A meal-delivery operator wants its own sidewalk delivery robots for a pilot fleet in one city district. Each robot carries warm food from a shop to a door, where the customer opens the powered lid by phone. Couriers are scarce for these short trips. The robot shares pavements, ramps and lifts with pedestrians, in sun, rain and winter salt. The operator's own technicians clean and repair it, so worn or wet parts must come off quickly. A dead robot must be easy to push aside, and its lid must open without power. Passers-by need a stop button.

It is a middle-priced product: uptime matters more than the last saving, but the volume can't carry costly tooling. The maker is a small vehicle builder with machining, sheet-metal, welding, printing and electronics benches. It has regular suppliers of castings, extrusions, mouldings, composites, formed plastics, springs, coatings and circuit boards.

| Need | Target or limit |
|---|---|
| Volume | 50 a year |
| Payload | 20 kg, with 3 g on bumps |
| Load space | 22 litres; a bag 200 × 280 × 300 mm stands upright |
| Speed | 1.5 m/s |
| Running time | 6 h at a mean 125 W |
| Site chargers | 36 V nominal |
| Width, also while turning | 650 mm |
| Length; height with lid shut | 850 mm each |
| Loading edge above ground | 800 mm |
| Empty mass | 55 kg |
| Room to turn round | 1.0 m circle |
| Single edge; ramp | 20 mm; 10°, also parked without power |
| Emergency stop from 1.5 m/s | 0.5 m |
| Lid | opens in 5 s; at most 75 N at its edge |
| Weather | IP54 |
| Button spares | 22 mm panel holes, IEC 60947-5-1 |

---

## What the pavement asks

I budget 45 kg empty, but size the running gear for 70 kg laden, which leaves 5 kg for growth. That is 687 N, or 114 N a wheel and 343 N at 3 g. The payload presses on the tub with 600 N at 3 g.

A 10° ramp takes 687 × sin 10° = 119 N, and rolling about 21 N more.

## Six wheels, four of them steered

I take 160 mm wheels, so that the load space can sit low. At a 20 mm edge, pushing a pair up takes 0.88 of its load.

| Choice | Alternative | Why it loses |
|---|---|---|
| Six wheels | Four | The other pair must push 303 N with 343 N on it, a grip of 0.88. With six, four wheels push 202 N with 458 N on them: 0.44 |
| Four steered corners | Skid steering | At a friction of 0.8, scrubbing the outer axles round takes 0.8 × 458 × 0.24 = 88 N m. That is 5.1 N m a wheel, against 3 rated |
| Sprung wheels | Rigid frame | With the middle pair on a 20 mm hump the frame rocks on those two wheels, and the other four carry next to nothing |
| Metal frame inside a skin | Load-bearing shell | A moulded nylon shell swells by about 3 mm over its height, which would move hinge, latch and lidar |

The axles are 240 mm apart and the kingpins 175 mm from the middle. Turning on the spot needs atan(240/175) = 54°, so the steering gets 55° each way. A turned front tyre still stays over 50 mm from the middle one.

## A spine, a deck and four posts

The battery weighs 4 kg, so it lies low, in a welded box 116 mm wide between the wheels. Three milled bulkheads cradle the box and carry the inner suspension pivots. A 4 mm deck closes it and carries most of the electronics. The tub stands above them on a floor with four 75 mm pillars. Four posts with crossed braces hold a top ring, which locates lid, latch and lidar. The shell hangs on none of these precise points: a soft seal fills the gap under the rim.

## Keeping each wheel on the ground

Two wishbones of unequal length give each wheel 25 mm of droop and 28 mm of bump. The spring has 3.5 mm wire and 12.6 N/mm. At laden height it is 13.5 mm shorter than free and gives 170 N, about 80 N at the wheel through the linkage. A polyurethane buffer joins in after about 4 mm of bump. The ride is therefore firm, but the short stroke bears 3 g: with the buffer at half its length, (321 + 350) N × 0.42 is 282 N at the wheel, against 3 × 80.

Each corner upright is a C that holds the knuckle in two 6001 bearings, 82 mm apart between centres. The tyre's plane lies 55 mm outside the kingpin, so 343 N gives 18.9 N m and 230 N on each bearing. The steering gear sees none of this.

## What each axis needs

| Axis | Needed | Given |
|---|---|---|
| Wheel | 140 N ÷ 6 × 0.08 m = 1.9 N m on the ramp | 3 N m rated, 9 peak |
| Steering | 9 N m ÷ 0.08 × 0.055 = 6.2 N m with one wheel pulling at its peak | 8 N m rated, 20 peak |
| Steering, unpowered | 4 N m ÷ 0.08 × 0.055 = 2.8 N m from a braked wheel | 9 N m brake |
| Lid | 2.5 kg × 9.81 × 0.30 m = 7.4 N m | 400 N × 23.6 mm = 9.4 N m when shut |
| Latch | about 19 N of seal force at the claw × 0.015 m, ramp and friction together = 0.3 N m | 0.6 N m rated |

The wheels are bought gearless hub motors. Each has a 4 N m spring-applied brake with a latching hand release, so a dead robot rolls with about 21 N once all six are open. The steering brakes have no hand release in the model: stopped mid-spin, the robot can only be turned on the spot. They must get one.

## A lid that gives way to a hand

An upright actuator behind the tub pushes a link and a 55 mm crank. A motor on the hinge would need its own gear and holding brake; the actuator's worm already holds. Its clutch slips at 450 N, and 450 × 0.055 ÷ 0.546 m is 45 N at the lid's edge. The lid's weight brings that to about 55 N. Goosenecks carry the lid clear of the fixed top. Their slots let rain in, so wells under them drain through the deck.

## Materials for fifty a year

| Pieces | Material | Process |
|---|---|---|
| Chassis halves, deck, braces, carrier | 5052 sheet | laser; bent where needed |
| Bulkheads, wishbones, uprights | 6061 | milled |
| Knuckles; axle clamps | 7075 | turned and milled; milled |
| Kingpins | 420 stainless | turned, hardened, ground |
| Hinge, lid bracket, link, claw | 304 stainless | laser; bent where needed |
| Body shell | PA6 | rotationally moulded, routed |
| Top surround and lid skin | PC-ABS | vacuum formed in one tool |
| Rim; lid liner | ASA; ABS | vacuum formed |
| Tub | polypropylene foam | moulded; insulates and washes; how long food stays warm is to be tested |
| Covers, wells, lidar seat, guards | PA12 | powder printed |
| Windows | polycarbonate | cut, bent hot |

Forming and rotational moulding need one-sided or simple hollow tools. They ask for draft and generous corners, and the openings are cut afterwards. Printing takes the shapes with hoods, barbs and inner rooms.

## Power, stop and cables

The 36 V, 882 Wh pack slides in from the rear onto a floating dock. Each flank has a stop button: with one on the right alone, someone on the left would have to reach round. The left one sits 145 mm behind the lid button. The two are wired in series, and each has two channels. One drops the drives' contactor and the lid's supply; the other drops the wheel drivers' gate supply and closes the brakes. Computer and radio stay alive.

Wheel and steering leads hang in slack loops, held at both ends, to sealed sockets in the chassis wall. Looms climb the posts. The lidar leans 30° forward, so the middle of its view meets the ground about 1.2 m ahead.

## Building and servicing it

1. Weld and coat the chassis; fit bulkheads, runners, dock and sockets.
2. Pin on wishbones and dampers, then six uprights with their wheels.
3. Add the deck with its boards, then end covers and braces.
4. Lower on the shell, then the top ring with lid drive and latch.
5. Add rim, tub, lid, surround and lidar; tape on the windows; slide in the battery.

The tub lifts out; four screws then free the floor above the boards. A wheel comes off with four screws, a lead clip and a plug. A cable behind the keyed battery hatch opens the latch without power.

## Check against the brief

| Target | Verdict |
|---|---|
| Payload, 3 g | 600 N is the design load; to be tested |
| Load space | met: 26 litres; the tub's floor is about 226 × 321 mm, with 345 mm above it to the lid, so the bag stands upright |
| Speed | met: 200 rpm gives 1.68 m/s |
| Running time | 0.9 × 882 ÷ 125 = 6.3 h; the 125 W is a budget with only 7 W to spare, to be measured; cold and age may take only about 5% of the pack, so its maker must state both losses, and it must grow if they are larger |
| Chargers; buttons | chargers not met yet: the voltage fits, but the operator has still to name the charger's plug, and the model has no lead from it to the pack; buttons met: 22 mm |
| Width | met: under 580 mm with wheels turned and at full bump; 546 mm over the buttons |
| Length; height | met: about 735 mm with the lidar's overhang; 760 mm over the lidar |
| Loading edge | met: about 700 mm laden, over the edge of the top surround |
| Mass | the pieces add up to an estimated 50 kg, which uses up the 5 kg for growth but stays under 55; to be weighed |
| Turning | met: 810 mm circle |
| Edge; ramp | ramp met: 1.9 N m of the 3 rated; the edge is to be tested |
| Parking | met: six brakes give 300 N against 119 N |
| Stop | 300 ÷ 687 = 0.44 g, so 0.26 m after the brakes close; down a 10° ramp 300 − 119 = 181 N takes 0.44 m, so they must close within 0.04 s, which the hub's maker has to confirm; to be tested |
| Lid | 72 mm at 18 mm/s is 4.0 s, plus 0.4 s for the latch; 55 N is to be measured |
| IP54; salt | to be tested; stainless screws in aluminium need a barrier paste against salt |
| Volume; cost | only shell, tub and formed sheets need moulds; not costed: quotes for them, spread over 50 a year, are still to be asked for |

Open before release:

- The uprights hang 24 mm above the ground, and 21 mm at full bump. An edge under the tyre can't reach them, but a loose stone beside it can: they need a guard, or proof against the blow. Belly and nose clear the ground by 48 mm, but by only about 20 mm at full bump, so a 20 mm edge can then scrape them. With the front at full bump and the rear at full droop, the nose keeps only about 8 mm. It and the tail, which has the same shape, must be cut higher, and the bump stroke shortened, with a stiffer buffer that still bears 3 g.
- The hub clears the upright's jaws by only 1.3 mm as it turns past 36° of lock; tolerances, play and deflection have yet to be summed against that.

design.py (build123d, millimetres) builds the pieces and their assembly, and ends with product, the parts list, where each made piece names the folder of its shop programs. Its other words: bodies: what moves as one, the first standing still; joins: how the copies of a body hold; joints: a tree, each at 0 in the pose drawn; stops: copies that meet at the end of a range; loops: pins that close a linkage; couples: gears, screws, belts and cables; rolls: how it runs on the floor; springs: their two ends; cables: drawn only; order: each copy with the way it comes from, and how far; show: about six seconds of the product at work; along: threaded on before the wire is fixed; bends: pressed aside as the other moves; carries: the load of its use; yearly: how many are made in a year; spec: the ratings, loads, sizes and flows of such a product; drives: what moves each axis; tools: tool points with their payload; harnesses: wires and cables with their ends, holds and runs, cut to length. Part 1 of 4:

FILE: design.py
"""Six-wheeled sidewalk delivery robot: double wishbones, four steered wheels, powered lid. It faces -y."""
from functools import cache
from math import atan2, copysign, cos, degrees, dist, hypot, radians, sin, sqrt, tan

from build123d import *


# ---- Body
WIDTH, CORNER = 516, 94
LENGTH = 728
FLANK_CROWN, END_CROWN = 1, 3  # degrees
BELLY, SHOULDER = 228, 632
SHELL_TOP, SHELL_WALL = 637, 3.5
SHELL_INSETS = [(BELLY, 80), (232, 63), (240, 47), (253, 34), (271, 24), (297, 17), (332, 12), (380, 7), (440, 3), (510, 0.5), (568, 0), (650, 1)]
SHELL_ROWS = [(z, WIDTH / 2 - inset, LENGTH / 2 - inset) for z, inset in SHELL_INSETS]  # z, half width, half length
BAND_W, BAND_L, BAND_R = 480, 692, 85
FACE_SILL, FACE_R, FACE_FLARE = 486, 36, 30
FACE_SILL_RUN, FACE_TOP_RUN = 219, 239  # from the middle, along the band
FACE_BEVEL = (50, 20)  # degrees, at the sill and at the shoulder
WINDOW_T, WINDOW_TOP, WINDOW_GAP, BOND = 2, SHELL_TOP, 1, 0.24
TAPE_T, TAPE_W, TAPE_INSET = 2, 8, 3  # the windows' elastic bond
SEAL_W, SEAL_H, ROOF_SEAL_H = 8, 9, 13  # hollow profiles under the lid and on the shell, whose height may stray by 4 and swell by 3.3
FLOOR_PORT, ROOF_PORT = (304, 524, 24), (456, 668, 73)
SHELL_SCREWS, SHELL_HOLE = [(x, y) for x in (-163, 163) for y in (-150, 0, 150)], 7
EYE_X, EYE_Z, EYE_D, EYE_BORE = 138, 567, 102, 72
DOT_PITCH, DOT_D, DOT_H = 6.4, 3.2, 0.3
GUIDE_Y, GUIDE_WEB, GUIDE_BOSS_D, GUIDE_INSERT = 324.5, 2, 9, (4.15, 7.5)
BAR, BAR_T, BAR_DOTS, BAR_Z, REAR_CAMERA_Z = (154, 20, 3), 8, (24, 3), 525, 590
CAMERA_Z, DOME_D, DOME_H = 570, 36, 11
DOME_T, DOME_FLANGE, LENS_PROUD = 1.5, 46, 2  # the lens has 5 of room all round, for the shell's scatter and swelling
WINDOW_PORTS = [(-1, -EYE_X, EYE_Z, 118), (-1, EYE_X, EYE_Z, 118), (-1, 0, CAMERA_Z, 64), (1, 0, REAR_CAMERA_Z + 2, 64),
                *[(1, x, BAR_Z, 57) for x in range(-75, 76, 30)]]  # end, x, z, hole saw
LENS_D, LENS_HOLE = 16, 16.5
FLANK_CAMERA_Y, STUD_L = 150, 24
BUTTON_Y, LEFT_STOP_Y, BUTTON_Z, BUTTON_D, GUARD_D, GUARD_H = -235, -90, 568, 46, 62, 9
BUTTON_THREAD, BUTTON_HOLE, GUARD_FLOOR, BUTTON_STROKE = 22, 22.5, 2, 3  # IEC 60947-5-1 22 mm panel hole

# ---- Top and lid
EAVES, SKIN_T = 648, 3
DOME_ROWS = [(642, 252, 362), (653, 248, 357), (665, 240, 346), (677, 226, 328), (688, 204, 301), (697, 174, 265), (703, 135, 217), (706.6, 86, 156), (708, 30, 85)]
LID_W, LID_FRONT, LID_REAR, LID_R, SEAM = 326, -232, 262, 45, 3
LINER_Z, LINER_TOP, LINER_T, LINER_INSET, LINER_DRAFT = 666, 686, 2.5, 12, 12
RIB_X, RIB_T, RIB_FRONT, RIB_REAR = 36, 12, -212, 244
RAIL_X, RAIL_W, RAIL_L, RAIL_SCREW_Y = 200, 18, 300, 130
RIM_Z, RIM_T, RIM_HEM = 645, 2.8, 637.5
RIM = (BAND_W + 12, BAND_L + 18, BAND_R + 6)  # the panes ride up inside its hem as the shell swells
MOUTH, DAM_H, DRAIN, DRAIN_Y = (244, 339, 26), 3, (30, 3), (-250, 0, 250)
TUB_Z, TUB_WALL, TUB_DRAFT, TUB_PLAY = 306, 15, 1.5, 1.5
LIP_W, LIP_Z, TUB_TOP = 23, 653, 660
GRIP, GRIP_DEPTH, GRIP_Z = (84, 26, 10), 9, 617  # finger pockets inside the tub's ends
LIDAR_D, LIDAR_H, LIDAR_TILT, LIDAR_Y, LIDAR_Z = 80, 58, 30, -308, 690
SEAT_D, SEAT_Y = 96, -297
LIDAR_SCREWS = [(x, y) for x in (-22, 22) for y in (-14, 14)]
SEAT_SCREWS, LIDAR_PORT, LIDAR_PORT_D = [(-37, SEAT_Y + 16), (37, SEAT_Y + 16), (0, SEAT_Y + 40)], (0, -284), 24
GNSS_AT, GNSS_D, INSERT_HOLE, SEAT_FOOT = (-105, -268), 44, (5, 9.5), 6
SEAT_DECK, LIDAR_GASKET, SEAT_GASKET = 6, (74, 62), (SEAT_D, SEAT_D - 8)  # the rings, outside and inside, enclose all screws and the plug
LIDAR_CABLE_D, GROMMET_GRIP = 4.6, (-20, -12)

# ---- Lid drive and latch
HINGE, LID_OPEN = (314, 660), 85  # y, z; degrees
NECK_R, NECK_W, NECK_ANGLE, CRANK_R, CRANK_ANGLE = 77, 24, 64, 55, 60
HEEL_W, TOE_L, TOE_H, OVERRUN = 16, 7, 7, 2  # the goosenecks end in toes, which stop the open lid under the top ring; the actuator has stroke to spare
STEEL_T, EAR_X, CHEEK_X = 3, 41, 45.5  # inner faces of the fixed ears and of the goosenecks
LID_PIN_D, LID_PIN_GRIP, LID_BUSH_D = 6, 8.2, 8
LID_SCREWS = [(x, y) for x in (-RIB_X, RIB_X) for y in (204, 221, 238)]
HINGE_FOOT, EAR_R = 34, 10
HINGE_SCREWS = [(x, HINGE[0] + y) for x in (-32, 32) for y in (-14, 2)]
HINGE_SLOT, HINGE_SLOT_AT = (16, 104, 3.2), [(x, 273) for x in (-46, 46)]
LINK_L, ACTUATOR_Y, ACTUATOR_W, ACTUATOR_TOP = 80, 280, 36, 515
HANGER, HANGER_THREADS, HANGER_LOW, HANGER_SCREWS_Z = (12, 36), (-10, 10), 450, (462, 502)
LATCH, LATCH_OPEN, LATCH_T = (-215, 590), 45, 2
CLAW_R, CLAW_W, CLAW_DRAW = 27, 8, 4.5
STRIKER_SCREWS = [(x, -202) for x in (-RIB_X, RIB_X)]
STRIKER_SLOT, STRIKER_SLOT_AT = (28, 12, 4), (0, LATCH[0] - 1)
HORN_X, LATCH_SERVO_L, LATCH_LOW, LATCH_HOLES, HORN_SCREWS = 24, 43, 558, (4, -24), [(-7, 0), (7, 0)]
SHAFT_D, SHAFT_FLATS, SHAFT_TIP, SHAFT_FLANGE = 8, 6.4, -19, (21, 2)
LID_STOPS, LID_STOP = [(x, -204) for x in (-52, 52)], (12, 15)
SENSOR_AT, SENSOR_HEAD, SENSOR_D, MAGNET = (100, -207), (16, 14), 12, (12, 4)
RELEASE_R, RELEASE_AT, SHEATH_TOP = 24, (36, 300, 186), 562  # the lever's arm, the knob's lug behind the hatch, the sheath's seat
WELL_T, WELL_LUG, WELL_PORT, BARB = 2, 3, 14, (8, 5.5, 14)  # the barb's diameter, bore and length
HINGE_WELL_X, HINGE_WELL_W, SPRING_WELL_LOW, ROD_PORT, HINGE_DRAIN_Y = 46, 26, 445, (16, 17, 2), 256
LATCH_WELL, LATCH_WELL_Y, LATCH_WELL_LOW, LATCH_DRAIN_Y = (34, 64, 4), -222, 570, -244
HINGE_WELL_SCREWS = [(s * HINGE_WELL_X + x, 232) for s in (-1, 1) for x in (-18, 18)]
LATCH_WELL_SCREWS = [(-22, -246), (-22, -196), (22, -196)]
RETURN_AT, RETURN_X, RETURN_D, RETURN_WIRE, RETURN_LEG, ANCHOR_D = (280, 457), -43, 12, 1.2, 77, 4  # the long leg keeps the coils below the gooseneck's toe

# ---- Frame and electronics
DECK, DECK_T, DECK_Z = (350, 568, 60), 4, 224
CABLE_PORT, CABLE_PORT_Y = (84, 96, 12), 140
POSTS, POST_W = [(x, y) for y in (-222, 222) for x in (-136, 136)], 15
END_BRACE_H, SIDE_BRACE_H, BRACE_W = 300, 340, 15  # between their screws
DRAINS = {"Latch well": (126, -246), "Actuator well": (126, 246), "Spring well": (-126, 246)}
RING, RING_T = (330, 662, 30), 6
PILLARS, TUB_FLOOR, TUB_FLOOR_T, SHEET_T = [(x, y) for x in (-112, 112) for y in (-68, 68)], (250, 340, 30), 3, 2
PCB_T, PCB_R, PCB_HOLE, PCB_Z = 1.6, 3, 3.2, 236
DRIVER, DRIVER_X, DRIVER_PITCH = (64, 92), 114, 136
DRIVER_HOLES = [(x, y) for x in (-28, 28) for y in (-42, 42)]
DRIVER_SOCKETS = {"J1": (-9, -38), "J2": (0, 38), "J3": (10, -37)}  # bus, wheel, steering
POWER, FUSE_AT, FUSE_PEG = (140, 164), (4.2, -57), 2.4
POWER_HOLES = [(x, y) for x in (-65, -22, 22, 65) for y in (-77, 77)] + [(-65, 0), (65, 0)]
POWER_SOCKETS = {"J1": (0, -74),  # battery
                 "J2": (-60, -57), "J3": (60, -57), "J4": (-60, 18), "J5": (60, -18), "J6": (-60, 57), "J7": (60, 57),  # wheel drivers
                 "J8": (-43, -72), "J9": (43, -72), "J10": (-43, 72), "J11": (43, 72),  # the looms on the four posts
                 "J12": (-22, -60), "J13": (23, -64),  # computer, ultrasonic sensors
                 "J15": (22, -44), "J16": (20, -25), "J17": (-8, 74)}  # contactor, its coil, brake resistor
OUTLETS, BUS = ("J2", "J3", "J4", "J5", "J6", "J7"), ["GND", "CANH", "CANL"]
DRIVER_PINS = {"J1": ["ENABLE", "+36V", "CANH", None, "GND", "CANL"], "J2": ["+5V", "HALL_A", "HALL_B", "HALL_C", "GND", "U", "ENABLE", "V", "BRAKE", "W"], "J3": ["STEER_36V", *BUS]}
POWER_PINS = {"J1": ["GND", "BATTERY"], **{ref: [f"OUTLET_{ref}" if net == "+36V" else net for net in DRIVER_PINS["J1"]] for ref in OUTLETS},
              "J15": ["FUSED_36V", "DRIVE_36V"], "J16": ["ARMED", "COIL"], "J17": ["DUMP", "DUMP_36V"],
              "J8": ["5V_J8", "EYE_RIGHT", "GND", "STOP_12V", "ARMED", None, "STOP_36V", "ENABLE"], "J9": ["5V_J9", "EYE_LEFT", "GND", "BUTTON", "LID_DOWN", "5V_J9", "LATCH", "GND", "GND", "GND"],
              "J10": ["5V_J10", "REAR", "GND"], "J11": ["LID_A", "5V_J11", "COUNT_A", "LID_B", "GND", "COUNT_B"],
              "J12": ["12V_J12", *BUS], "J13": ["5V_J13", "ECHO_RIGHT", "GND", "5V_J13", "ECHO_LEFT", "GND"]}
DISPLAY_PINS = ["+5V", "DATA", "GND"]
COMPUTER, COMPUTER_AT, RADIO, RADIO_AT = (120, 52, 60), (-42, -230), (50, 52, 60), (76, -230)
USB_HUB, USB_HUB_AT, UPLINK = (96, 36, 44), (-42, 230), (-76, 262)  # x, z of the cable between computer and hub
SOCKETS = {"USB-A": (12.5, 5), "USB-C": (8.4, 2.6), "RJ45": (12, 9), "Micro-Fit 2x2": (7, 7), "JST EH 3": (10, 4), "JST PH 2": (6, 4.5)}
TIE_MOUNTS, SONAR_MOUNT = [(x, y) for y in (-150, 150) for x in (-56, 56)] + [(UPLINK[0], y) for y in (-72, 72)], (14, -180)
LIDAR_MOUNT = (-26, 540)  # x, z; it keeps the lidar's cable off the latch
SPEAKER_AT, SPEAKER_D, FOOT = (104, 226), 36, 6
RESISTOR, RESISTOR_AT, CUT_OUT = (44, 28, 18), (-240, 114), (14, 5)  # y, z on the left wall of the chassis box, which cools it; its thermal switch
CONTACTOR, CONTACTOR_AT = (40, 52), (-28, -186)
CARRIER_Y, DISPLAY_Y, CAMERA_SCREW_X = 314, 320, 20
FACE_SCREWS = [(x, -324) for x in (-64, 64)]
EYE_BOARD_D, EYE_HOLES = 110, [(0, 25), (-22, -12), (22, -12)]
BAR_BOARD, BAR_HOLES, BAR_SOCKET = (180, 44), [(-84, 0), (84, 0)], (66, -14)

# ---- Chassis
BOX_W, BOX_LOW, BOX_END, BOX_T, BOX_R, FLANGE_X = 116, 84, 312, 2, 5, 86
DECK_SCREWS = [(x, y) for x in (-75, 75) for y in (-192, 0, 192)]
FLOOR_SCREW_X, LEG_SCREW_Z, LEG_W, KEEL_Z = 26, 146, 10, 54
SHIM_T, SEAM_RELIEF, VENT_AT = 1, (14, 2), (32, -150)  # the welded box has a shim's room on each side, and a groove under its seam
SKID, SKID_T, SKID_SCREW_X = (64, 560, 12), 6, 12
SOCKET_Z, WHEEL_SOCKET_Y, MIDDLE_SOCKET_Y, SERVO_SOCKET_Y = 198, 172, 106, 140
BATTERY, BATTERY_Z, BATTERY_FRONT = (102, 385, 76), 129, -75
RUNNER, RUNNER_Z, RUNNER_Y, RUNNER_SCREWS, PILOT = (10, 370, 14), 112, 120, (-165, 0, 150), (2.7, 8)
RUNNER_TAPER = (5, 20)  # on top, below and inside
STOP_H, STOP_Z, STOP_SCREWS, BUMPER = 36, 138, (-10, 10), (10, 3)
DOCK_Y, DOCK_SCREWS = -93, [(x, -108) for x in (-22, 22)]
DOCK_NOSE, DOCK_IN, DOCK_GAP, DOCK_MOUNT_X, FLOAT = (30, 14), 12, 1.5, 27, (5, 10, 14, 2)  # the grommets' bore, waist, flange and its height
CONTACTS, CONTACT_L = [(-7, 5), (7, 6)], 8  # x, diameter of the dock's pins
NOSE_W, NOSE_LOW, NOSE_TOP, NOSE_R = 162, 48, 276, 24
NOSE_FACE, NOSE_BACK, NOSE_WALL = 348, 288, 3
BELLY_GAP, BOX_PLAY = 3, 0.5  # of the end covers, to the moulded shell and the welded box
GASKET_T, GASKET_GAP, PAD_T, PAD_Y, HATCH_FACE = 4, 2.7, 10, 348, 356
NOSE_SCREW_Y, NOSE_SCREWS_Z = 300, (152, 205)
SONAR_X, SONAR_Z = 33, 126
HATCH_PORT, HATCH_Z, HATCH_HINGE, HATCH_OPEN, LOCK_Z = (108, 114, 4), 145, (353, 68), 110, 184
LOCK_FLATS, LOCK_REACH, LOCK_RAMP, HANDLE_OUT = 14, 29, (1.5, 8), 30.5

# ---- Running gear; points are x, z on the +x side
TRACK, TYRE_D, TYRE_W, TYRE_R, HUB_D = 460, 160, 52, 14, 124
AXLE_PITCH, AXLE_Z, KINGPIN_X = 240, TYRE_D / 2, 175
LOWER_IN, LOWER_OUT, UPPER_IN, UPPER_OUT = (45, 68), (145, 33), (82, 175), (136, 162)
SWING, STEER = (-15.5, 14), 55  # degrees: 25 mm of droop and 28 of bump, and the lock each way (54 turn it on the spot)
LINK_W, EYE_R, FORK_W, ARM_W, MILL_R, LEAD_IN = 35, 9, 37.3, 59.6, 6.5, 0.4
PIVOT_D, PIVOT_L, BUSH_D, BUSH_L = 8, 60, 10, 10  # ISO 7379 shoulder screws
LOWER_BRIDGE, UPPER_BRIDGE = (32, 75), (28, 38)
DAMPER_AT, DAMPER_EYE_W, DAMPER_SLOT, SLOT_R = 56, 12, 12.3, 3.2
DAMPER_ROOM = (16, 12)  # in the lower wishbone, inboard and outboard of the pin: the rod leans inboard at full droop
SPRING_D, SPRING_FROM, SPRING_L = 28, 27, 60
SPRING_WIRE, SPRING_COILS, SPRING_FREE = 3.5, 8, 73.5  # 12.6 N/mm, 2.5 at the wheel; as drawn it carries the laden body, 80 N a wheel
BUFFER_D, BUFFER_L = 18, 20  # it joins the spring after 4 mm of bump, and both bear 3.7 g at the end
BARREL_D, BARREL_IN, BARREL_OUT, BARREL_CHAMFER = 76, 25, 26, (15, 12)
JAW, JAW_TOP, JAW_LOW, JAW_END = 37, 54, 56, 24  # from the axle; the hub passes the jaws' corners by 1.3
BEARING_D, BEARING_W, KINGPIN_D, KINGPIN_IN, KINGPIN_L = 28, 8, 12, 14, 33  # 6001 bearings
FLATS, FLATS_L, CROSS_PIN_D, CROSS_PIN_L = 8, 10, 5, 30  # ISO 8752 spring pins
BEARING_SEAT = BEARING_D - 0.02  # N7
FORK, KNUCKLE_END, SHOULDER_D = JAW + 0.5, JAW - 0.1, 24  # the bearings stand proud of the jaws, and the knuckle passes between them
SEAT_ENTRY, CLIP_GROOVE = (28.4, 1), (29.4, 1.3)  # diameter, width; the groove is DIN 472's
SERVO_D, SERVO_H = 54, 56
SERVO_SCREWS = [(x, y) for x in (-19, 19) for y in (-11.5, 11.5)]
AXLE_D, AXLE_L, AXLE_FLAT, CLAMP, CLAMP_GAP, LEAD_HOLE = 16, 36, 6.5, (43, 41, 8), 2.5, 9
CLAMP_SCREWS = [(x, z) for x in (-15.5, 15.5) for z in (-14, 14)]  # on both sides of the kingpins' bore

BRAKE_LEVER_L, BRAKE_LEVER_SWING = 56, 40
WHEEL_LEAD_D, SERVO_LEAD_D, LEAD_SLOT = 6, 4.2, 7
CLIP_R, CLIP_W, CLIP_TAB, CLIP_REACH = 5, 10, 1.6, 12  # the leads' P-clips; the reach is from lead to screw
CLIP_LUG, CLIP_AT, CLIP_X, CLIP_POST = (10, 10, 16), 10, 105, 25  # on the axle clamp, and under the deck
SOCKET_BACK, SOCKET_FACE, PLUG_END = -12, 7, 34  # from the chassis wall

# ---- Threads
PITCH = {3: 0.5, 4: 0.7, 5: 0.8, 6: 1, 8: 1, 12: 1.5, 16: 1.5, 20: 1, 22: 1.5}
CLEAR = {3: 3.4, 4: 4.5, 5: 5.5, 6: 6.6}
CLINCH = {3: (4.2, 6.3, 1.5), 4: (5.4, 7.9, 2), 5: (6.4, 8.7, 2)}  # shank, body, height
STANDOFF_D = {3: CLINCH[3][0], 4: 7.1}

# ---- Sizes that follow
LOWER_L, UPPER_L = dist(LOWER_IN, LOWER_OUT), dist(UPPER_IN, UPPER_OUT)
CLAMP_X, CLAMP_FLOOR, CROSS_PIN_Z = BARREL_OUT - CLAMP[0] / 2, AXLE_FLAT - CLAMP_GAP, JAW - KINGPIN_IN / 2
RING_Z, RIM_TOP, WALL_X = RIM_Z - RING_T, RIM_Z + RIM_T, BOX_W / 2
LUG_THREAD = (-CLIP_REACH, CLIP_TAB - CLIP_R, CLAMP[2] + CLIP_AT)
HATCH_BACK, LOCK_GRIP = NOSE_FACE + GASKET_GAP, HATCH_FACE - NOSE_FACE + NOSE_WALL
ACTUATOR_X = CHEEK_X + STEEL_T / 2
HANGER_X = ACTUATOR_X + (ACTUATOR_W + HANGER[0]) / 2
HANGERS = {"Actuator hanger": (HANGER_X, ACTUATOR_Y), "Latch hanger": (HORN_X + LATCH_SERVO_L + HANGER[0] / 2, LATCH[0])}
HANGER_SCREWS = [(x, y + step) for x, y in HANGERS.values() for step in HANGER_THREADS]
RAIL_SCREWS = [(x, y) for x in (-RAIL_X, RAIL_X) for y in (-RAIL_SCREW_Y, RAIL_SCREW_Y)]
UNIT_SCREWS = [*[(at[0] + s * (size[0] / 2 + FOOT), at[1]) for size, at in ((COMPUTER, COMPUTER_AT), (RADIO, RADIO_AT), (USB_HUB, USB_HUB_AT)) for s in (-1, 1)],
               *[(SPEAKER_AT[0], SPEAKER_AT[1] + s * (SPEAKER_D / 2 + FOOT)) for s in (-1, 1)]]
RESISTOR_SCREWS = [(RESISTOR_AT[0] + s * (RESISTOR[0] / 2 + FOOT), RESISTOR_AT[1]) for s in (-1, 1)]
CONTACTOR_SCREWS = [(CONTACTOR_AT[0], CONTACTOR_AT[1] + s * (CONTACTOR[0] / 2 + FOOT)) for s in (-1, 1)]
GUIDE_FOOT = DISPLAY_Y + PCB_T - GUIDE_Y
POST_L, STOP_Y, ACTUATOR_WELL_LOW = RING_Z - BELLY, BATTERY_FRONT - BUMPER[1] - POST_W / 2, ACTUATOR_TOP + GASKET_GAP
RELEASE_ANGLE, RELEASE_STROKE = 180 - LATCH_OPEN / 2, 2 * RELEASE_R * sin(radians(LATCH_OPEN / 2))
SHEATH_AT = (HORN_X - LATCH_T - 1, LATCH[0] - RELEASE_R + 1)  # the core runs beside the lever, and a Z-bend hooks it in
AXLES = {"front": -AXLE_PITCH, "middle": 0, "rear": AXLE_PITCH}
# Each wheel station: name, side, y, and the way along y in which its leads leave.
STATIONS = [(f"{axle} {hand}", side, y, -y // AXLE_PITCH or side) for axle, y in AXLES.items() for hand, side in (("right", -1), ("left", 1))]
WHEEL_SOCKETS = [(side, -way * WHEEL_SOCKET_Y if y else way * MIDDLE_SOCKET_Y) for _, side, y, way in STATIONS]
SERVO_SOCKETS = [(side, -way * SERVO_SOCKET_Y) for _, side, y, way in STATIONS if y]
CLIP_POSTS = [(side * CLIP_X, y + side * CLIP_REACH) for side, y in WHEEL_SOCKETS + SERVO_SOCKETS]


# ---------------------------------------------------------------- Common features
X, Y, Z = Vector(1, 0, 0), Vector(0, 1, 0), Vector(0, 0, 1)
UP, DOWN = (Align.CENTER, Align.CENTER, Align.MIN), (Align.CENTER, Align.CENTER, Align.MAX)
CUT = Mode.SUBTRACT
QUADRANTS = [(1, 1), (-1, 1), (-1, -1), (1, -1)]


def polar(r, angle, centre=(0, 0)):
    return centre[0] + r * cos(radians(angle)), centre[1] + r * sin(radians(angle))


def heading(a, b):
    return degrees(atan2(b[1] - a[1], b[0] - a[0]))


def facing(way, *point):
    """A place on a face that looks along way."""
    return Plane(origin=point, z_dir=way).location


def upright_on(way, *point):
    """A place on an upright face, with its own y pointing up."""
    return Plane(origin=point, x_dir=Z.cross(way), z_dir=way).location


def grown(outline, by):
    """A rounded rectangle (width, length, corner), offset."""
    return outline[0] + 2 * by, outline[1] + 2 * by, outline[2] + by


def near(sketch, *points):
    return [sketch.vertices().sort_by_distance((*p, 0))[0] for p in points]


def rod(d, z0, z1, mode=Mode.ADD):
    with Locations((0, 0, z0)):
        Cylinder(d / 2, z1 - z0, align=UP, mode=mode)


def circles(points, d):
    with Locations(*points):
        Circle(d / 2, mode=CUT)


def double_d(d, flats):
    with BuildSketch() as section:
        Circle(d / 2)
        Rectangle(d, flats, mode=Mode.INTERSECT)
    return section.sketch


def holes(places, d, depth, lead_in=0.0):
    with Locations(*places):
        Cylinder(d / 2, depth, align=DOWN, mode=CUT)
        if lead_in:
            Cone(d / 2, d / 2 + lead_in, lead_in, align=DOWN, mode=CUT)


def drilled(places, d, depth):
    """Blind holes that end in the drill's point."""
    holes(places, d, depth)
    with Locations(*places), Locations((0, 0, -depth)):
        Cone(0, d / 2, 0.3 * d, align=DOWN, mode=CUT)


def tapped(places, d, depth):
    """Blind threads, drilled three pitches deeper."""
    holes(places, d, depth)
    holes(places, d - PITCH[d], depth + 3 * PITCH[d])


def pivot_bores(points, d, width):
    """Reamed through along y, with a lead-in at both mouths."""
    holes([facing(Y * s, x, s * width / 2, z) for x, z in points for s in (-1, 1)], d, width / 2, LEAD_IN)


def hexagon(flats, z0, z1, mode=Mode.ADD):
    with BuildSketch(Plane.XY.offset(z0)) as section:
        RegularPolygon(flats / 2, 6, major_radius=False)
    extrude(section.sketch, z1 - z0, mode=mode)


def folded(plane, points, t, r):
    """The section of a bent sheet: points run along the middle of its thickness, r is the inside radius."""
    with BuildSketch(plane) as section:
        with BuildLine():
            middle = FilletPolyline(*points, radius=r + t / 2)
        trace(middle, t)
    return section.sketch


def drafted(outline, z0, z1, draft, at=(0, 0)):
    """A rounded block with that outline at z0, which narrows upward by the draft."""
    with BuildPart() as block:
        with BuildSketch(Plane.XY.offset(z0)), Locations(at):
            RectangleRounded(*outline)
        extrude(amount=z1 - z0, taper=draft)
    return block.part


def level(part, z):
    return part.edges().filter_by(lambda e: abs((e @ 0).Z - z) + abs((e @ 1).Z - z) < 1e-3)


# ---------------------------------------------------------------- Outer surfaces
def plan(z, half_w, half_l, r):
    """The body's outline at height z: crowned flanks and ends, tangent to round corners."""
    a, b = tan(radians(FLANK_CROWN / 2)), tan(radians(END_CROWN / 2))
    cx = (half_w - r - a * (half_l - r)) / (1 - a * b)
    corner = [polar(r, turn, (cx, half_l - r - b * cx)) for turn in (FLANK_CROWN, 45, 90 - END_CROWN)]
    half = [*corner, (0, half_l), *[(-x, y) for x, y in corner[::-1]], (-half_w, 0)]
    ring = [(s * x, s * y, z) for s in (1, -1) for x, y in half]
    return Wire([Edge.make_three_point_arc(ring[k], ring[k + 1], ring[(k + 2) % 16]) for k in range(0, 16, 2)])


def sections(rows, depth, count):
    """Evenly spaced (z, half width, half length, corner) of the surface that lies depth under the one through the rows."""
    profile, out = Edge.make_spline(rows), []
    for k in range(count + 1):
        (z, w, l), way = profile @ (k / count), profile % (k / count)
        lean = atan2(-way.Y, way.X)
        out.append((z - depth * sin(lean), *(v - depth * cos(lean) for v in (w, l, CORNER * 2 * w / WIDTH))))
    return out


@cache
def hull(depth=0):
    first, *rest = sections(SHELL_ROWS, depth, 30)
    return Solid.make_loft([plan(BELLY + depth, *first[1:]), *[plan(*row) for row in rest]])


@cache
def dome(depth=0):
    return Solid.make_loft([plan(*row) for row in sections(DOME_ROWS, depth, 20)])


def on_band(run, z, out):
    """The point that lies run along the band from the middle of the face, and out from it."""
    flat, arc = BAND_W / 2 - BAND_R, radians(90) * BAND_R
    x, y = polar(BAND_R + out, degrees(min(max(run - flat, 0), arc) / BAND_R) - 90, (min(run, flat), BAND_R - BAND_L / 2))
    return x, y + max(run - flat - arc, 0), z


@cache
def waistline():
    """A quarter of the shell's upper edge, unrolled: sill, side of the face, shoulder. Each stretch is a list of (point, tangent)."""
    flat, arc = BAND_W / 2 - BAND_R, radians(90) * BAND_R
    rise = degrees(atan2(SHOULDER - FACE_SILL, FACE_TOP_RUN - FACE_SILL_RUN))
    low = (FACE_SILL_RUN - FACE_R * tan(radians(rise / 2)), FACE_SILL + FACE_R)
    high = (FACE_TOP_RUN + FACE_FLARE * tan(radians(rise / 2)), SHOULDER - FACE_FLARE)
    corner = [polar(FACE_R, k * rise / 2 - 90, low) for k in (0, 1, 2)]
    flare = [polar(FACE_FLARE, k * rise / 2 + 90, high) for k in (2, 1, 0)]
    stretches = [[(0, FACE_SILL), (flat, FACE_SILL)], [(flat, FACE_SILL), corner[0]], corner, [corner[2], flare[0]], flare,
                 [flare[2], (flat + arc, SHOULDER)], [(flat + arc, SHOULDER), (flat + arc + BAND_L / 2 - BAND_R, SHOULDER)]]
    edges = [Edge.make_line(*s) if len(s) == 2 else Edge.make_three_point_arc(*s) for s in stretches]
    return [[(e @ (k / 8), e % (k / 8)) for k in range(9)] for e in edges]


def on_bevel(point, way, out, depth, square):
    """Where the bevel that falls away from a point of the waistline passes, out from the band and depth under its surface."""
    if square:
        return on_band(point.X + depth * way.Y, point.Y - depth * way.X, out)
    fall = radians(FACE_BEVEL[0] + (FACE_BEVEL[1] - FACE_BEVEL[0]) * ((point.Y - FACE_SILL) / (SHOULDER - FACE_SILL)) ** 2)
    down, under = (out + WINDOW_T) * tan(fall), depth / cos(fall)
    thinning = (10 - out) / 80 * max(1 - (SHOULDER - point.Y) / 10, 0)  # of the wall where shoulder meets neck
    return on_band(point.X + (down + under * BAND_R / (BAND_R + out)) * way.Y, point.Y - (down + under * (1 - thinning)) * way.X, out)


def above_bevel(depth, square=False, top=720):
    """A ring round the band whose underside is the bevel, or a square cut along the waistline."""
    faces = []
    for sx, sy in QUADRANTS:
        for stretch in waistline():
            rails = [[on_bevel(point, way, out, depth, square) for point, way in stretch] for out in (-10, 22)]
            rails += [[(x, y, top) for x, y, z in rail] for rail in rails[::-1]]
            rails = [Edge.make_spline([(sx * x, sy * y, z) for x, y, z in rail], parameters=list(range(9))) for rail in rails]
            faces += [Face.make_surface_from_curves(rails[k - 1], rails[k]) for k in range(4)]
    return Solid(Shell(faces)).fix()


@cache
def shell_body(depth=0):
    """The closed body, or the room that lies depth inside it: the hull, bevelled along the waistline down to a neck."""
    sink, outside, bevel = WINDOW_T + TAPE_T + depth, hull(depth), above_bevel(depth)
    with BuildPart() as body:
        add(outside)
        split(bisect_by=Plane.XY.offset(SHELL_TOP - depth - 1), keep=Keep.BOTTOM)
        add(bevel, mode=Mode.SUBTRACT)
        with BuildSketch(Plane.XY.offset(SHELL_TOP - depth)):
            RectangleRounded(BAND_W - 2 * sink, BAND_L - 2 * sink, BAND_R - sink)
        extrude(amount=FACE_SILL - SHELL_TOP - 20)
        if depth:
            fillet(level(body, SHELL_TOP - depth), 3)
    return body.part


def lid_outline(grow=0):
    with BuildSketch() as outline:
        with Locations((0, (LID_FRONT + LID_REAR) / 2)):
            RectangleRounded(LID_W + 2 * grow, LID_REAR - LID_FRONT + 2 * grow, LID_R + grow)
    return outline.sketch


def on_flank(side, y):
    """A place on the crowned flank at eye level, looking outward."""
    radius = (LENGTH / 2 - CORNER) / sin(radians(FLANK_CROWN))
    return facing(Vector(side, y / radius, 0), side * (WIDTH / 2 - y * y / 2 / radius), y, BUTTON_Z)


def grid(columns, rows):
    return [((i - (columns - 1) / 2) * DOT_PITCH, (j - (rows - 1) / 2) * DOT_PITCH) for i in range(columns) for j in range(rows)]


EYE_DOTS = [p for p in grid(16, 16) if EYE_BORE + DOT_D < 2 * hypot(*p) < EYE_D - DOT_D]
TUB_PORT = grown(MOUTH, TUB_WALL + TUB_PLAY)
LIDAR_PLACE = Pos(0, LIDAR_Y, LIDAR_Z) * Rot(LIDAR_TILT, 0, 0)


# ---------------------------------------------------------------- Body
@cache
def make_body_shell():
    with BuildPart() as shell:
        add(shell_body())
        add(shell_body(SHELL_WALL), mode=CUT)
        for z, port in ((BELLY, FLOOR_PORT), (SHELL_TOP, ROOF_PORT)):
            with BuildSketch(Plane.XY.offset(z)):
                RectangleRounded(*port)
            extrude(amount=2 * SHELL_WALL, both=True, mode=CUT)
        for end, x, z, d in WINDOW_PORTS:
            holes([facing(Y * end, x, end * BAND_L / 2, z)], d, 20)
        holes([facing(-Z, *p, BELLY) for p in SHELL_SCREWS], SHELL_HOLE, 2 * SHELL_WALL)
        for y, d in ((BUTTON_Y, BUTTON_HOLE), (FLANK_CAMERA_Y, LENS_HOLE)):
            holes([on_flank(side, y) * Pos(0, 0, 2) for side in (-1, 1)], d, 10)
        holes([on_flank(1, LEFT_STOP_Y) * Pos(0, 0, 2)], BUTTON_HOLE, 10)
    return shell.part


@cache
def window_blank(depth=0, t=WINDOW_T, gap=WINDOW_GAP):
    """The pane that lies in the face's recess, with a gap along the bevel, or a layer behind it."""
    with BuildPart() as pane:
        with BuildSketch(Plane.XY.offset(WINDOW_TOP)):
            RectangleRounded(*grown((BAND_W, BAND_L, BAND_R), -depth))
            RectangleRounded(*grown((BAND_W, BAND_L, BAND_R), -depth - t), mode=CUT)
            ends = [on_band(FACE_TOP_RUN + FACE_FLARE / 2, 0, out)[:2] for out in (-20, 20)]
            side = [(ends[1][0], -LENGTH), *ends[::-1]]
            Polygon(*side, *[(-x, y) for x, y in side[::-1]], align=None, mode=Mode.INTERSECT)
        extrude(amount=FACE_SILL - WINDOW_TOP - 5)
        add(above_bevel(-gap, square=True), mode=Mode.INTERSECT)
    return pane.part


@cache
def make_face_window():
    with BuildPart() as window:
        add(window_blank())
        with BuildSketch(Plane.XZ):
            with Locations((-EYE_X, EYE_Z), (EYE_X, EYE_Z)):
                Circle(EYE_D / 2)
            with Locations((0, CAMERA_Z)):
                Circle(DOME_D / 2 + 0.2)
        extrude(amount=LENGTH, mode=CUT)
    return window.part


@cache
def make_rear_window():
    with BuildPart() as window:
        add(window_blank())
        with BuildSketch(Plane.XZ):
            with Locations((0, BAR_Z)):
                RectangleRounded(*grown(BAR, 0.3))
            with Locations((0, REAR_CAMERA_Z)):
                Circle(LENS_HOLE / 2)
        extrude(amount=LENGTH, mode=CUT)
    return window.part


def eye_disc(d, back, front):
    """A disc that follows the window, between two depths under its face. Its origin lies GUIDE_Y ahead of the robot's middle."""
    with BuildPart() as disc:
        rod(d, 0, 30)
        with BuildSketch(Plane.XZ), Locations((-EYE_X, -GUIDE_Y)):
            RectangleRounded(*grown((BAND_W, BAND_L, BAND_R), -front))
            RectangleRounded(*grown((BAND_W, BAND_L, BAND_R), -back), mode=CUT)
        extrude(amount=d, both=True, mode=Mode.INTERSECT)
    return disc.part


@cache
def make_eye_light_guide():
    """A ring flush with the window, on a plate that is bonded behind it. It carries the eye's board, so each light pipe faces its LED."""
    with BuildPart() as guide:
        add(eye_disc(EYE_D - 0.6, WINDOW_T + 1, 0))
        rod(EYE_BORE, 0, 30, CUT)
        add(eye_disc(EYE_D + 9, WINDOW_T + GUIDE_WEB, WINDOW_T + 0.1))
        for column in sorted({x for x, _ in EYE_DOTS}):
            past = max(EYE_X + column - DOT_D / 2 - (BAND_W / 2 - BAND_R), 0)
            with Locations(*[p for p in EYE_DOTS if p[0] == column]):
                rod(DOT_D, 0, BAND_L / 2 - GUIDE_Y + DOT_H - BAND_R + sqrt(BAND_R**2 - past**2))
        with Locations(*EYE_HOLES):
            rod(GUIDE_BOSS_D, GUIDE_FOOT, BAND_L / 2 - GUIDE_Y - WINDOW_T - GUIDE_WEB / 2)
        holes([facing(-Z, *p, GUIDE_FOOT) for p in EYE_HOLES], *GUIDE_INSERT)
    return guide.part


@cache
def make_pupil():
    return eye_disc(EYE_BORE - 0.4, WINDOW_T, 0)


@cache
def make_rear_light_guide():
    """Like the eyes' guides, it carries its board."""
    face = BAND_L / 2 - GUIDE_Y
    with BuildPart() as guide:
        for outline, front, t in (((BAR_BOARD[0], *grown(BAR, 4)[1:]), face - WINDOW_T - 0.1, GUIDE_WEB - 0.1), (BAR, face, BAR_T)):
            with BuildSketch(Plane.XY.offset(front)):
                RectangleRounded(*outline)
            extrude(amount=-t)
        with Locations(*grid(*BAR_DOTS)):
            rod(DOT_D, face, face + DOT_H)
        with Locations(*BAR_HOLES):
            rod(GUIDE_BOSS_D, GUIDE_FOOT, face - WINDOW_T - GUIDE_WEB / 2)
        holes([facing(-Z, *p, GUIDE_FOOT) for p in BAR_HOLES], *GUIDE_INSERT)
    return guide.part


@cache
def make_button_guard():
    with BuildPart() as guard:
        Cone(GUARD_D / 2, GUARD_D / 2 - 3, GUARD_H, align=UP)
        rod(BUTTON_D + 3, GUARD_FLOOR, GUARD_H, CUT)
        fillet(level(guard, GUARD_H), 1.5)
        rod(BUTTON_HOLE, 0, GUARD_H, CUT)
    return guard.part


@cache
def dome_skin():
    with BuildPart() as skin:
        add(dome())
        add(dome(SKIN_T), mode=CUT)
        split(bisect_by=Plane.XY.offset(EAVES))
    return skin.part


@cache
def make_top_surround():
    with BuildPart() as top:
        add(dome_skin())
        extrude(lid_outline(SEAM), 800, mode=CUT)
        with Locations((0, SEAT_Y)):
            rod(SEAT_D + 1.5, 0, 800, CUT)
    return top.part


@cache
def make_lid_skin():
    with BuildPart() as skin:
        add(dome_skin())
        extrude(lid_outline(), 800, mode=Mode.INTERSECT)
    return skin.part


def liner_body(depth=0.0, top=LINER_TOP):
    """The tray's outside, or the room that lies depth inside it."""
    with BuildPart() as tray:
        rise = top - LINER_Z
        extrude(Pos(0, 0, top) * lid_outline(rise * tan(radians(LINER_DRAFT)) - LINER_INSET - depth / cos(radians(LINER_DRAFT))), depth - rise, taper=LINER_DRAFT)
        fillet(level(tray, LINER_Z + depth), 6 - depth)
    return tray.part


@cache
def make_lid_liner():
    with BuildPart() as liner:
        add(liner_body())
        add(liner_body(LINER_T), mode=CUT)
        holes([facing(-Z, x, y, LINER_Z) for x, y in LID_SCREWS + STRIKER_SCREWS], 5, LINER_T)
    return liner.part


@cache
def make_lid_rib():
    """It stands on the liner, and its back follows the skin."""
    foot, stations = LINER_Z + LINER_T, [RIB_FRONT + (RIB_REAR - RIB_FRONT) * k / 12 for k in range(13)]
    back = [(y, max(p.Z for p, _ in dome(SKIN_T).find_intersection_points(Axis((RIB_X + RIB_T / 2, y, 0), Z))) - BOND - foot) for y in stations]
    inserts = [facing(-Z, 0, y, 0) for x, y in LID_SCREWS + STRIKER_SCREWS if x > 0]
    with BuildPart() as rib:
        with BuildSketch(Plane.YZ):
            with BuildLine():
                for k in range(0, 12, 2):
                    ThreePointArc(*back[k:k + 3]) if abs(back[k][1] + back[k + 2][1] - 2 * back[k + 1][1]) > 0.1 else Line(back[k], back[k + 2])
                Polyline(back[-1], (RIB_REAR, 0), (RIB_FRONT, 0), back[0])
            make_face()
            with Locations(*[(y, 18) for y in (-105, 0, 105)]):
                SlotOverall(90, 13, mode=CUT)
        extrude(amount=RIB_T / 2, both=True)
        drilled(inserts, *INSERT_HOLE)  # M4 heat-set inserts
    return rib.part


@cache
def make_top_rail():
    """A hollow spacer between the rim and the top surround, which is bonded to its back; it is screwed from inside the body."""
    with BuildPart() as rail:
        with BuildSketch():
            RectangleRounded(RAIL_W, RAIL_L, 4)
        extrude(amount=60)
        add(Pos(-RAIL_X, 0, -RIM_TOP) * dome(SKIN_T + BOND), mode=Mode.INTERSECT)
        with BuildSketch(Plane.YZ), Locations(*[(y, 17) for y in (-80, 0, 80)]):
            RectangleRounded(74, 26, 6)
        extrude(amount=RAIL_W, both=True, mode=CUT)
        holes([facing(-Z, 0, s * RAIL_SCREW_Y, 0) for s in (-1, 1)], *INSERT_HOLE)
    return rail.part


def rim_body(depth=0.0, hem=RIM_HEM):
    """The black rim's outside, or what lies depth under it: a gutter with a skirt, and dams round the tub and the slots."""
    top = RIM_TOP - depth
    with BuildPart() as rim:
        add(drafted(grown(RIM, (RIM_HEM - hem) * tan(radians(3)) - 0.9 * depth), hem, top, 3))  # the skirt thins in the draw
        fillet(level(rim, top), 5 - depth)
        for outline, y in ((grown(MOUTH, LIP_W + 2), 0), ((140, 126, 14), HINGE_SLOT_AT[0][1]), ((52, 28, 12), LATCH[0])):
            add(drafted(grown(outline, -depth * tan(radians(27.5))), top, top + DAM_H, 35, (0, y)))
        fillet(level(rim, top + DAM_H), 5 - depth)
        gutter = rim.faces().filter_by(Plane.XY).filter_by_position(Axis.Z, top - 0.01, top + 0.01)[0]
        fillet([e for wire in gutter.inner_wires() for e in wire.edges()], 2.5 + depth)
    return rim.part


def service_ports():
    """What passes through both rim and top ring: goosenecks, striker, the lidar's cable, and the studs of positioning unit and lid sensor."""
    with BuildSketch() as ports:
        with Locations(*HINGE_SLOT_AT):
            RectangleRounded(*HINGE_SLOT)
        with Locations(STRIKER_SLOT_AT):
            RectangleRounded(*STRIKER_SLOT)
        for at, d in ((LIDAR_PORT, LIDAR_PORT_D), (GNSS_AT, LENS_HOLE), (SENSOR_AT, SENSOR_D + 0.5)):
            with Locations(at):
                Circle(d / 2)
    return ports.sketch


@cache
def make_rim():
    with BuildPart() as rim:
        add(rim_body())
        add(rim_body(RIM_T), mode=CUT)
        with BuildSketch():
            RectangleRounded(*TUB_PORT)
            add(service_ports())
            with Locations(*RAIL_SCREWS, *SEAT_SCREWS, *LID_STOPS):
                Circle(3)
        extrude(amount=800, mode=CUT)
    return rim.part


def tub_room(top):
    with BuildPart() as room:
        with BuildSketch(Plane.XY.offset(top)):
            RectangleRounded(*grown(MOUTH, (top - LIP_Z) * tan(radians(TUB_DRAFT))))
        extrude(amount=TUB_Z + TUB_WALL - top, taper=TUB_DRAFT)
        fillet(level(room, TUB_Z + TUB_WALL), 8)
        with BuildSketch(Plane.XZ), Locations((0, GRIP_Z)):
            RectangleRounded(*GRIP)
        extrude(amount=MOUTH[1] / 2 - (LIP_Z - GRIP_Z) * tan(radians(TUB_DRAFT)) + GRIP_DEPTH, both=True)
        ends = room.faces().sort_by(Axis.Y)
        fillet(ends[0].edges() + ends[-1].edges(), 3)
    return room.part


def tub_body():
    with BuildPart() as body:
        with BuildSketch(Plane.XY.offset(LIP_Z)):
            RectangleRounded(*grown(MOUTH, TUB_WALL))
        extrude(amount=TUB_Z - LIP_Z, taper=TUB_DRAFT)
        fillet(level(body, TUB_Z), 6)
        with Locations(*[(x, y, TUB_Z) for x, y in PILLARS]):
            Cone(7, 6, 4, align=UP, mode=CUT)
    return body.part


@cache
def make_tub():  # 26 litres
    """Its lip laps over the rim's dam. It lifts out, to be washed and to open the way to boards, drives and screws."""
    with BuildPart() as tub:
        add(tub_body())
        add(drafted(grown(MOUTH, LIP_W), LIP_Z, TUB_TOP, 2 * TUB_DRAFT))
        add(tub_room(LINER_Z), mode=CUT)
        fillet(level(tub, TUB_TOP), 3)
    return tub.part


@cache
def make_lidar_seat():
    with BuildPart() as room:
        with Locations((0, SEAT_Y)):
            rod(SEAT_GASKET[1] - 6, RIM_TOP, 698)
        split(bisect_by=Plane(LIDAR_PLACE).offset(-SEAT_DECK), keep=Keep.BOTTOM)
        with Locations(*SEAT_SCREWS):
            rod(15, RIM_TOP, 740, CUT)
    with BuildPart() as seat:
        with BuildSketch(Plane.XZ.offset(-SEAT_Y)):
            with BuildLine():
                rest = Polyline((22, 740), (0, 740), (0, RIM_TOP), (SEAT_D / 2, RIM_TOP), (SEAT_D / 2, 708))
                TangentArc(rest @ 1, rest @ 0, tangent=(0, 1))
            make_face()
        revolve(axis=Axis((0, SEAT_Y, 0), Z))
        add(room.part, mode=CUT)
        with Locations(LIDAR_PLACE):
            rod(LIDAR_D + 3, 0, 100, CUT)  # rain runs round the lidar and off the front
            with Locations((0, -46)):
                Box(120, 120, 100, align=UP, mode=CUT)  # the hood leaves the beam 220 degrees
            rod(22, -SEAT_DECK - 1, 1, CUT)
        holes([LIDAR_PLACE * Pos(*p) for p in LIDAR_SCREWS], CLEAR[4], SEAT_DECK)
        add(LIDAR_PLACE * sleeve(LIDAR_GASKET[1] - 1, (LIDAR_GASKET[0] + 1, -GASKET_GAP, 0)), mode=CUT)
        add(Pos(0, SEAT_Y, RIM_TOP) * sleeve(SEAT_GASKET[1], (SEAT_D + 1, 0, GASKET_GAP)), mode=CUT)
        with Locations(*SEAT_SCREWS):  # wells that drain into the gutter
            rod(CLEAR[4], RIM_TOP, 740, CUT)
            rod(10, RIM_TOP + SEAT_FOOT, 740, CUT)
        holes([facing(Vector(-x, SEAT_Y - y, 0), x, y, RIM_TOP + SEAT_FOOT + 1.6) for x, y in SEAT_SCREWS], 3, 12)
    return seat.part


def seam_relief():
    with BuildSketch() as groove, Locations((0, BOX_LOW + SEAM_RELIEF[0] - SEAM_RELIEF[1])):
        Circle(SEAM_RELIEF[0])
    return groove.sketch


@cache
def end_cover():
    """What nose and tail share: a hollow cover that follows the belly, with a socket for the end of the chassis box."""
    with BuildPart() as room:
        with BuildSketch(Plane.XZ.offset(NOSE_BACK + NOSE_WALL)), Locations((0, (NOSE_LOW + NOSE_TOP) / 2)):
            RectangleRounded(*grown((NOSE_W, NOSE_TOP - NOSE_LOW, NOSE_R), -NOSE_WALL))
        extrude(amount=NOSE_FACE - NOSE_BACK - 2 * NOSE_WALL)
        fillet(room.faces().sort_by(Axis.Y)[0].edges(), 8 - NOSE_WALL)
        with BuildSketch(Plane.XZ), Locations((0, (BOX_LOW + BELLY) / 2)):
            RectangleRounded(BOX_W + 6.4, BELLY - BOX_LOW + 6.4, 6)
        extrude(amount=NOSE_FACE, mode=CUT)
        holes([facing(X, NOSE_W / 2, -NOSE_SCREW_Y, z) for z in NOSE_SCREWS_Z], 14, NOSE_W)
    with BuildPart() as cover:
        with BuildSketch(Plane.XZ.offset(NOSE_BACK)), Locations((0, (NOSE_LOW + NOSE_TOP) / 2)):
            RectangleRounded(NOSE_W, NOSE_TOP - NOSE_LOW, NOSE_R)
        extrude(amount=NOSE_FACE - NOSE_BACK)
        fillet(cover.faces().sort_by(Axis.Y)[0].edges(), 8)
        add(room.part, mode=CUT)
        with BuildSketch(Plane.XZ), Locations((0, (BOX_LOW + BELLY) / 2)):
            RectangleRounded(BOX_W - 7, BELLY - BOX_LOW - 7, 4)
        extrude(amount=NOSE_FACE - NOSE_WALL, mode=CUT)
        with Locations((0, 0, BOX_LOW - 0.3)):
            Box(BOX_W + 2 * BOX_PLAY, 2 * (BOX_END + GASKET_GAP), NOSE_TOP, align=UP, mode=CUT)
        extrude(Plane.XZ * seam_relief(), BOX_END - 2, mode=CUT)
        add(hull(-BELLY_GAP), mode=CUT)
        screws = [facing(X * s, s * NOSE_W / 2, -NOSE_SCREW_Y, z) for s in (-1, 1) for z in NOSE_SCREWS_Z]
        holes(screws, 9, (NOSE_W - BOX_W) / 2 - NOSE_WALL)
        holes(screws, CLEAR[4], NOSE_W / 2)
        holes([facing(-Z, x, -320, NOSE_LOW) for x in (-40, 40)], 6, NOSE_WALL)  # drains
    return cover.part


@cache
def make_nose_cover():
    with BuildPart() as nose:
        add(end_cover())
        with BuildSketch(Plane.XZ.offset(NOSE_FACE)):
            for z, panel in ((164, (84, 44, 6)), (250, (104, 26, 8))):
                with Locations((0, z)):
                    RectangleRounded(*panel)
        extrude(amount=-1, mode=CUT)
        holes([facing(-Y, x, -NOSE_FACE, SONAR_Z) for x in (-SONAR_X, SONAR_X)], LENS_HOLE, NOSE_WALL)
    return nose.part

@cache
def make_tail_cover():
    with BuildPart() as tail:
        add(end_cover(), rotation=(0, 0, 180))
        with BuildSketch(Plane.XZ.offset(-NOSE_FACE)), Locations((0, HATCH_Z)):
            RectangleRounded(*HATCH_PORT)
        extrude(amount=NOSE_WALL, mode=CUT)
        with BuildSketch(Plane.YZ), Locations((NOSE_FACE - NOSE_WALL, HATCH_Z + HATCH_PORT[1] / 2)):
            Polygon((0, 0), (LOCK_RAMP[0], 0), (0, LOCK_RAMP[1]), align=None)  # a ramp, on which the lock's tongue draws the hatch onto its gasket
        extrude(amount=30, both=True, mode=CUT)
        for x in (-30, 20):
            with BuildSketch(Plane.YZ.offset(x)), Locations(HATCH_HINGE):
                Circle(4.5)
                Rectangle(6, 9, align=(Align.MAX, Align.CENTER))
                Circle(1.55, mode=CUT)
            extrude(amount=10)
        x, y, z = RELEASE_AT
        side, root = WALL_X - 4.5, BOX_END + GASKET_T
        with BuildSketch(Plane.XY.offset(z)):  # the lug of the lid's release knob
            Polygon((x - 12, y - 4), (side, y - 4), (side, root), (side + 2, root), (side + 2, root + 16), (side - 4, root + 8), (side - 4, y), (x - 12, y), align=None)
        extrude(amount=12, both=True)
        holes([facing(Y, *RELEASE_AT)], 12.4, 4)
    return tail.part


@cache
def make_battery_hatch():
    y, z = HATCH_HINGE
    with BuildPart() as hatch:
        for outline, middle, back in ((grown(HATCH_PORT, 8), HATCH_Z, HATCH_BACK), ((HATCH_PORT[0] - 4, HATCH_PORT[1] - 18, 3), HATCH_Z + 7, PAD_Y)):
            with BuildSketch(Plane.XZ.offset(-HATCH_FACE)), Locations((0, middle)):
                RectangleRounded(*outline)
            extrude(amount=HATCH_FACE - back)
        fillet(hatch.faces().sort_by(Axis.Y)[-1].edges(), 2)
        with BuildSketch(Plane.YZ):
            Polygon(*[polar(r, HATCH_OPEN + turn, HATCH_HINGE) for r, turn in ((0, 0), (4.5, 180), ((y - NOSE_FACE) * sqrt(2), 225), (4.5, 270))], align=None)  # heel: the open stop
            with Locations((HATCH_FACE, z)):
                Rectangle(HATCH_FACE - HATCH_BACK, 16, align=(Align.MAX, Align.MIN))
            with Locations(HATCH_HINGE):
                Circle(4.5)
                Circle(1.65, mode=CUT)
        extrude(amount=19.5, both=True)
        with BuildSketch(Plane.XZ.offset(-PAD_Y)), Locations((-29, BATTERY_Z), (29, BATTERY_Z)):
            RectangleRounded(8, 24, 2)  # ribs 1 behind the pack's handle
        extrude(amount=PAD_Y - BATTERY_FRONT - BATTERY[1] - HANDLE_OUT - 1)
        with BuildSketch(Plane.XZ.offset(-HATCH_FACE)), Locations((0, LOCK_Z)):
            Circle(8.15)  # the double-D cut-out of a 16 mm cam lock
            Rectangle(LOCK_FLATS + 0.2, 20, mode=Mode.INTERSECT)
        extrude(amount=LOCK_GRIP, mode=CUT)
        holes([facing(-Y, 0, PAD_Y, LOCK_Z)], 34, HATCH_BACK - PAD_Y)
    return hatch.part


def sponge_frame(outside, width, t):
    with BuildPart() as frame:
        with BuildSketch():
            RectangleRounded(*outside)
            RectangleRounded(outside[0] - 2 * width, outside[1] - 2 * width, max(outside[2] - width, 4), mode=CUT)
        extrude(amount=t)
    return frame.part


@cache
def make_end_gasket():
    return sponge_frame((BOX_W, BELLY - BOX_LOW, 1), 4, GASKET_T)


@cache
def make_hatch_gasket():  # a hollow profile drawn full
    return sponge_frame(grown(HATCH_PORT, 7), 6, GASKET_T)


@cache
def make_well_gasket():
    with BuildPart() as gasket:
        with BuildSketch():
            RectangleRounded(*grown(ROD_PORT, 4))
            RectangleRounded(*ROD_PORT, mode=CUT)
        extrude(amount=GASKET_T)
    return gasket.part


@cache
def make_lidar_gasket():
    return sleeve(LIDAR_GASKET[1], (LIDAR_GASKET[0], 0, GASKET_T))


@cache
def make_seat_gasket():
    return sleeve(SEAT_GASKET[1], (SEAT_GASKET[0], 0, GASKET_T))


@cache
def make_battery_pad():
    with BuildPart() as pad:
        with BuildSketch():
            RectangleRounded(44, 32, 3)
        extrude(amount=PAD_T)
    return pad.part


# ---------------------------------------------------------------- Chassis and frame
def chassis_half(side):
    """Half of the floor, a wall and its flange; the box is too deep to bend in one, so two halves are welded along the floor."""
    x, low, top = side * (WALL_X - BOX_T / 2), BOX_LOW + BOX_T / 2, DECK_Z - BOX_T / 2
    wall = lambda y, z: facing(X * side, side * WALL_X, y, z)
    with BuildPart() as half:
        extrude(folded(Plane.XZ, [(0, low), (x, low), (x, top), (side * FLANGE_X, top)], BOX_T, BOX_R), DECK[1] / 2 - 4, both=True)
        for end in (-1, 1):
            for start, high in ((DECK[1] / 2 - 4, DECK_Z - 10), (DECK[1] / 2, DECK_Z - 0.2)):  # a bend relief, then the plain end
                extrude(folded(Plane.XZ.offset(-end * start), [(0, low), (x, low), (x, high)], BOX_T, BOX_R), BOX_END - start, dir=Y * end)
        holes([wall(y, LEG_SCREW_Z) for y in AXLES.values()], CLINCH[5][0], BOX_T)
        holes([wall(end * NOSE_SCREW_Y, z) for end in (-1, 1) for z in NOSE_SCREWS_Z], CLINCH[4][0], BOX_T)
        holes([wall(RUNNER_Y + y, RUNNER_Z) for y in RUNNER_SCREWS], 4, BOX_T)
        holes([wall(y, SOCKET_Z) for s, y in WHEEL_SOCKETS if s == side], 16.3, BOX_T)  # M16 panel sockets
        holes([wall(y, SOCKET_Z) for s, y in SERVO_SOCKETS if s == side], 12.3, BOX_T)  # M12 panel sockets
        holes([facing(-Z, side * FLOOR_SCREW_X, y, BOX_LOW) for y in AXLES.values()], 6, BOX_T)
        holes([facing(-Z, *p, BOX_LOW) for p in DOCK_SCREWS + CONTACTOR_SCREWS if p[0] * side > 0], CLINCH[4][0], BOX_T)
        holes([wall(STOP_Y, STOP_Z + z) for z in STOP_SCREWS], CLEAR[5], BOX_T)
        if side > 0:
            holes([wall(*p) for p in RESISTOR_SCREWS], 5, BOX_T)
            holes([facing(-Z, *VENT_AT, BOX_LOW)], 12.3, BOX_T)
        holes([(*p, DECK_Z) for p in DECK_SCREWS if p[0] * side > 0], CLINCH[5][0], BOX_T)
    return half.part


@cache
def make_left_chassis_half():
    return chassis_half(1)


@cache
def make_right_chassis_half():
    return chassis_half(-1)


def bulkhead_profile():
    """A cradle round the chassis box, with the inner pivots of both sides."""
    leg, top = WALL_X + LEG_W, UPPER_IN[1] + EYE_R
    low = [polar(EYE_R, a, LOWER_IN) for a in (-70, -57, -44)]
    ear = [polar(EYE_R, a, UPPER_IN) for a in (-60, 15, 90)]
    with BuildSketch() as profile:
        with BuildLine():
            Polyline((0, KEEL_Z), (33, KEEL_Z), low[0])
            ThreePointArc(*low)
            Polyline(low[2], (leg, 79), (leg, 157), ear[0])
            ThreePointArc(*ear)
            Polyline(ear[2], (WALL_X + SHIM_T, top), (WALL_X + SHIM_T, BOX_LOW), (0, BOX_LOW))
            mirror(about=Plane.YZ)
        make_face()
        fillet(near(profile, *[(s * x, z) for s in (-1, 1) for x, z in ((leg, 79), (leg, 157), (WALL_X, BOX_LOW), (WALL_X, top))]), MILL_R)
        add(seam_relief(), mode=CUT)
    return profile.sketch


def damper_slots():
    with BuildSketch() as slots, Locations((-UPPER_IN[0] - 8, 0), (UPPER_IN[0] + 8, 0)):
        RectangleRounded(40, DAMPER_SLOT, SLOT_R)
    return slots.sketch


@cache
def make_bulkhead():
    with BuildPart() as bulkhead:
        extrude(Plane.XZ * bulkhead_profile(), LINK_W / 2, both=True)
        pivot_bores([(s * x, z) for s in (-1, 1) for x, z in (LOWER_IN, UPPER_IN)], PIVOT_D, LINK_W)
        extrude(damper_slots(), DECK_Z, mode=CUT)
        holes([facing(X, FLANGE_X, 0, LEG_SCREW_Z)], 6, 2 * FLANGE_X)
        holes([facing(-Z, s * FLOOR_SCREW_X, 0, KEEL_Z) for s in (-1, 1)], 8, 18)
        holes([facing(-Z, s * FLOOR_SCREW_X, 0, KEEL_Z) for s in (-1, 1)], 5, BOX_LOW - KEEL_Z)
        tapped([facing(-Z, s * SKID_SCREW_X, 0, KEEL_Z) for s in (-1, 1)], 5, 12)
    return bulkhead.part


SKID_SCREWS = [(s * SKID_SCREW_X, y) for y in AXLES.values() for s in (-1, 1)]


@cache
def make_skid_plate():
    with BuildPart() as skid:
        with BuildSketch():
            RectangleRounded(*SKID)
        extrude(amount=SKID_T)
        holes([facing(-Z, *p, 0) for p in SKID_SCREWS], 6, SKID_T, 2.7)
    return skid.part


def runner_outline(width, left, right):
    """The runner seen from above or from the side, with the taper of each edge at its rear end."""
    w, end = width / 2, RUNNER[1] / 2
    with BuildSketch() as outline:
        Polygon((-w, -end), (w, -end), (w, end - RUNNER_TAPER[1]), (w - right, end), (left - w, end), (-w, end - RUNNER_TAPER[1]), align=None)
    return outline.sketch


def runner_views():
    return runner_outline(RUNNER[0], RUNNER_TAPER[0], 0), Plane.ZY * runner_outline(RUNNER[2], RUNNER_TAPER[0], RUNNER_TAPER[0])


@cache
def make_battery_runner():
    with BuildPart() as runner:
        for view, mode in zip(runner_views(), (Mode.ADD, Mode.INTERSECT)):
            extrude(view, RUNNER[2], both=True, mode=mode)
        drilled([facing(X, RUNNER[0] / 2, y, 0) for y in RUNNER_SCREWS], *PILOT)
    return runner.part


@cache
def make_battery_stop():
    """It takes the pack's blows into the chassis wall, so that none reaches the dock."""
    with BuildPart() as stop:
        Box(POST_W, POST_W, STOP_H)
        holes([facing(X, POST_W / 2, 0, z) for z in STOP_SCREWS], 5, POST_W)
    return stop.part
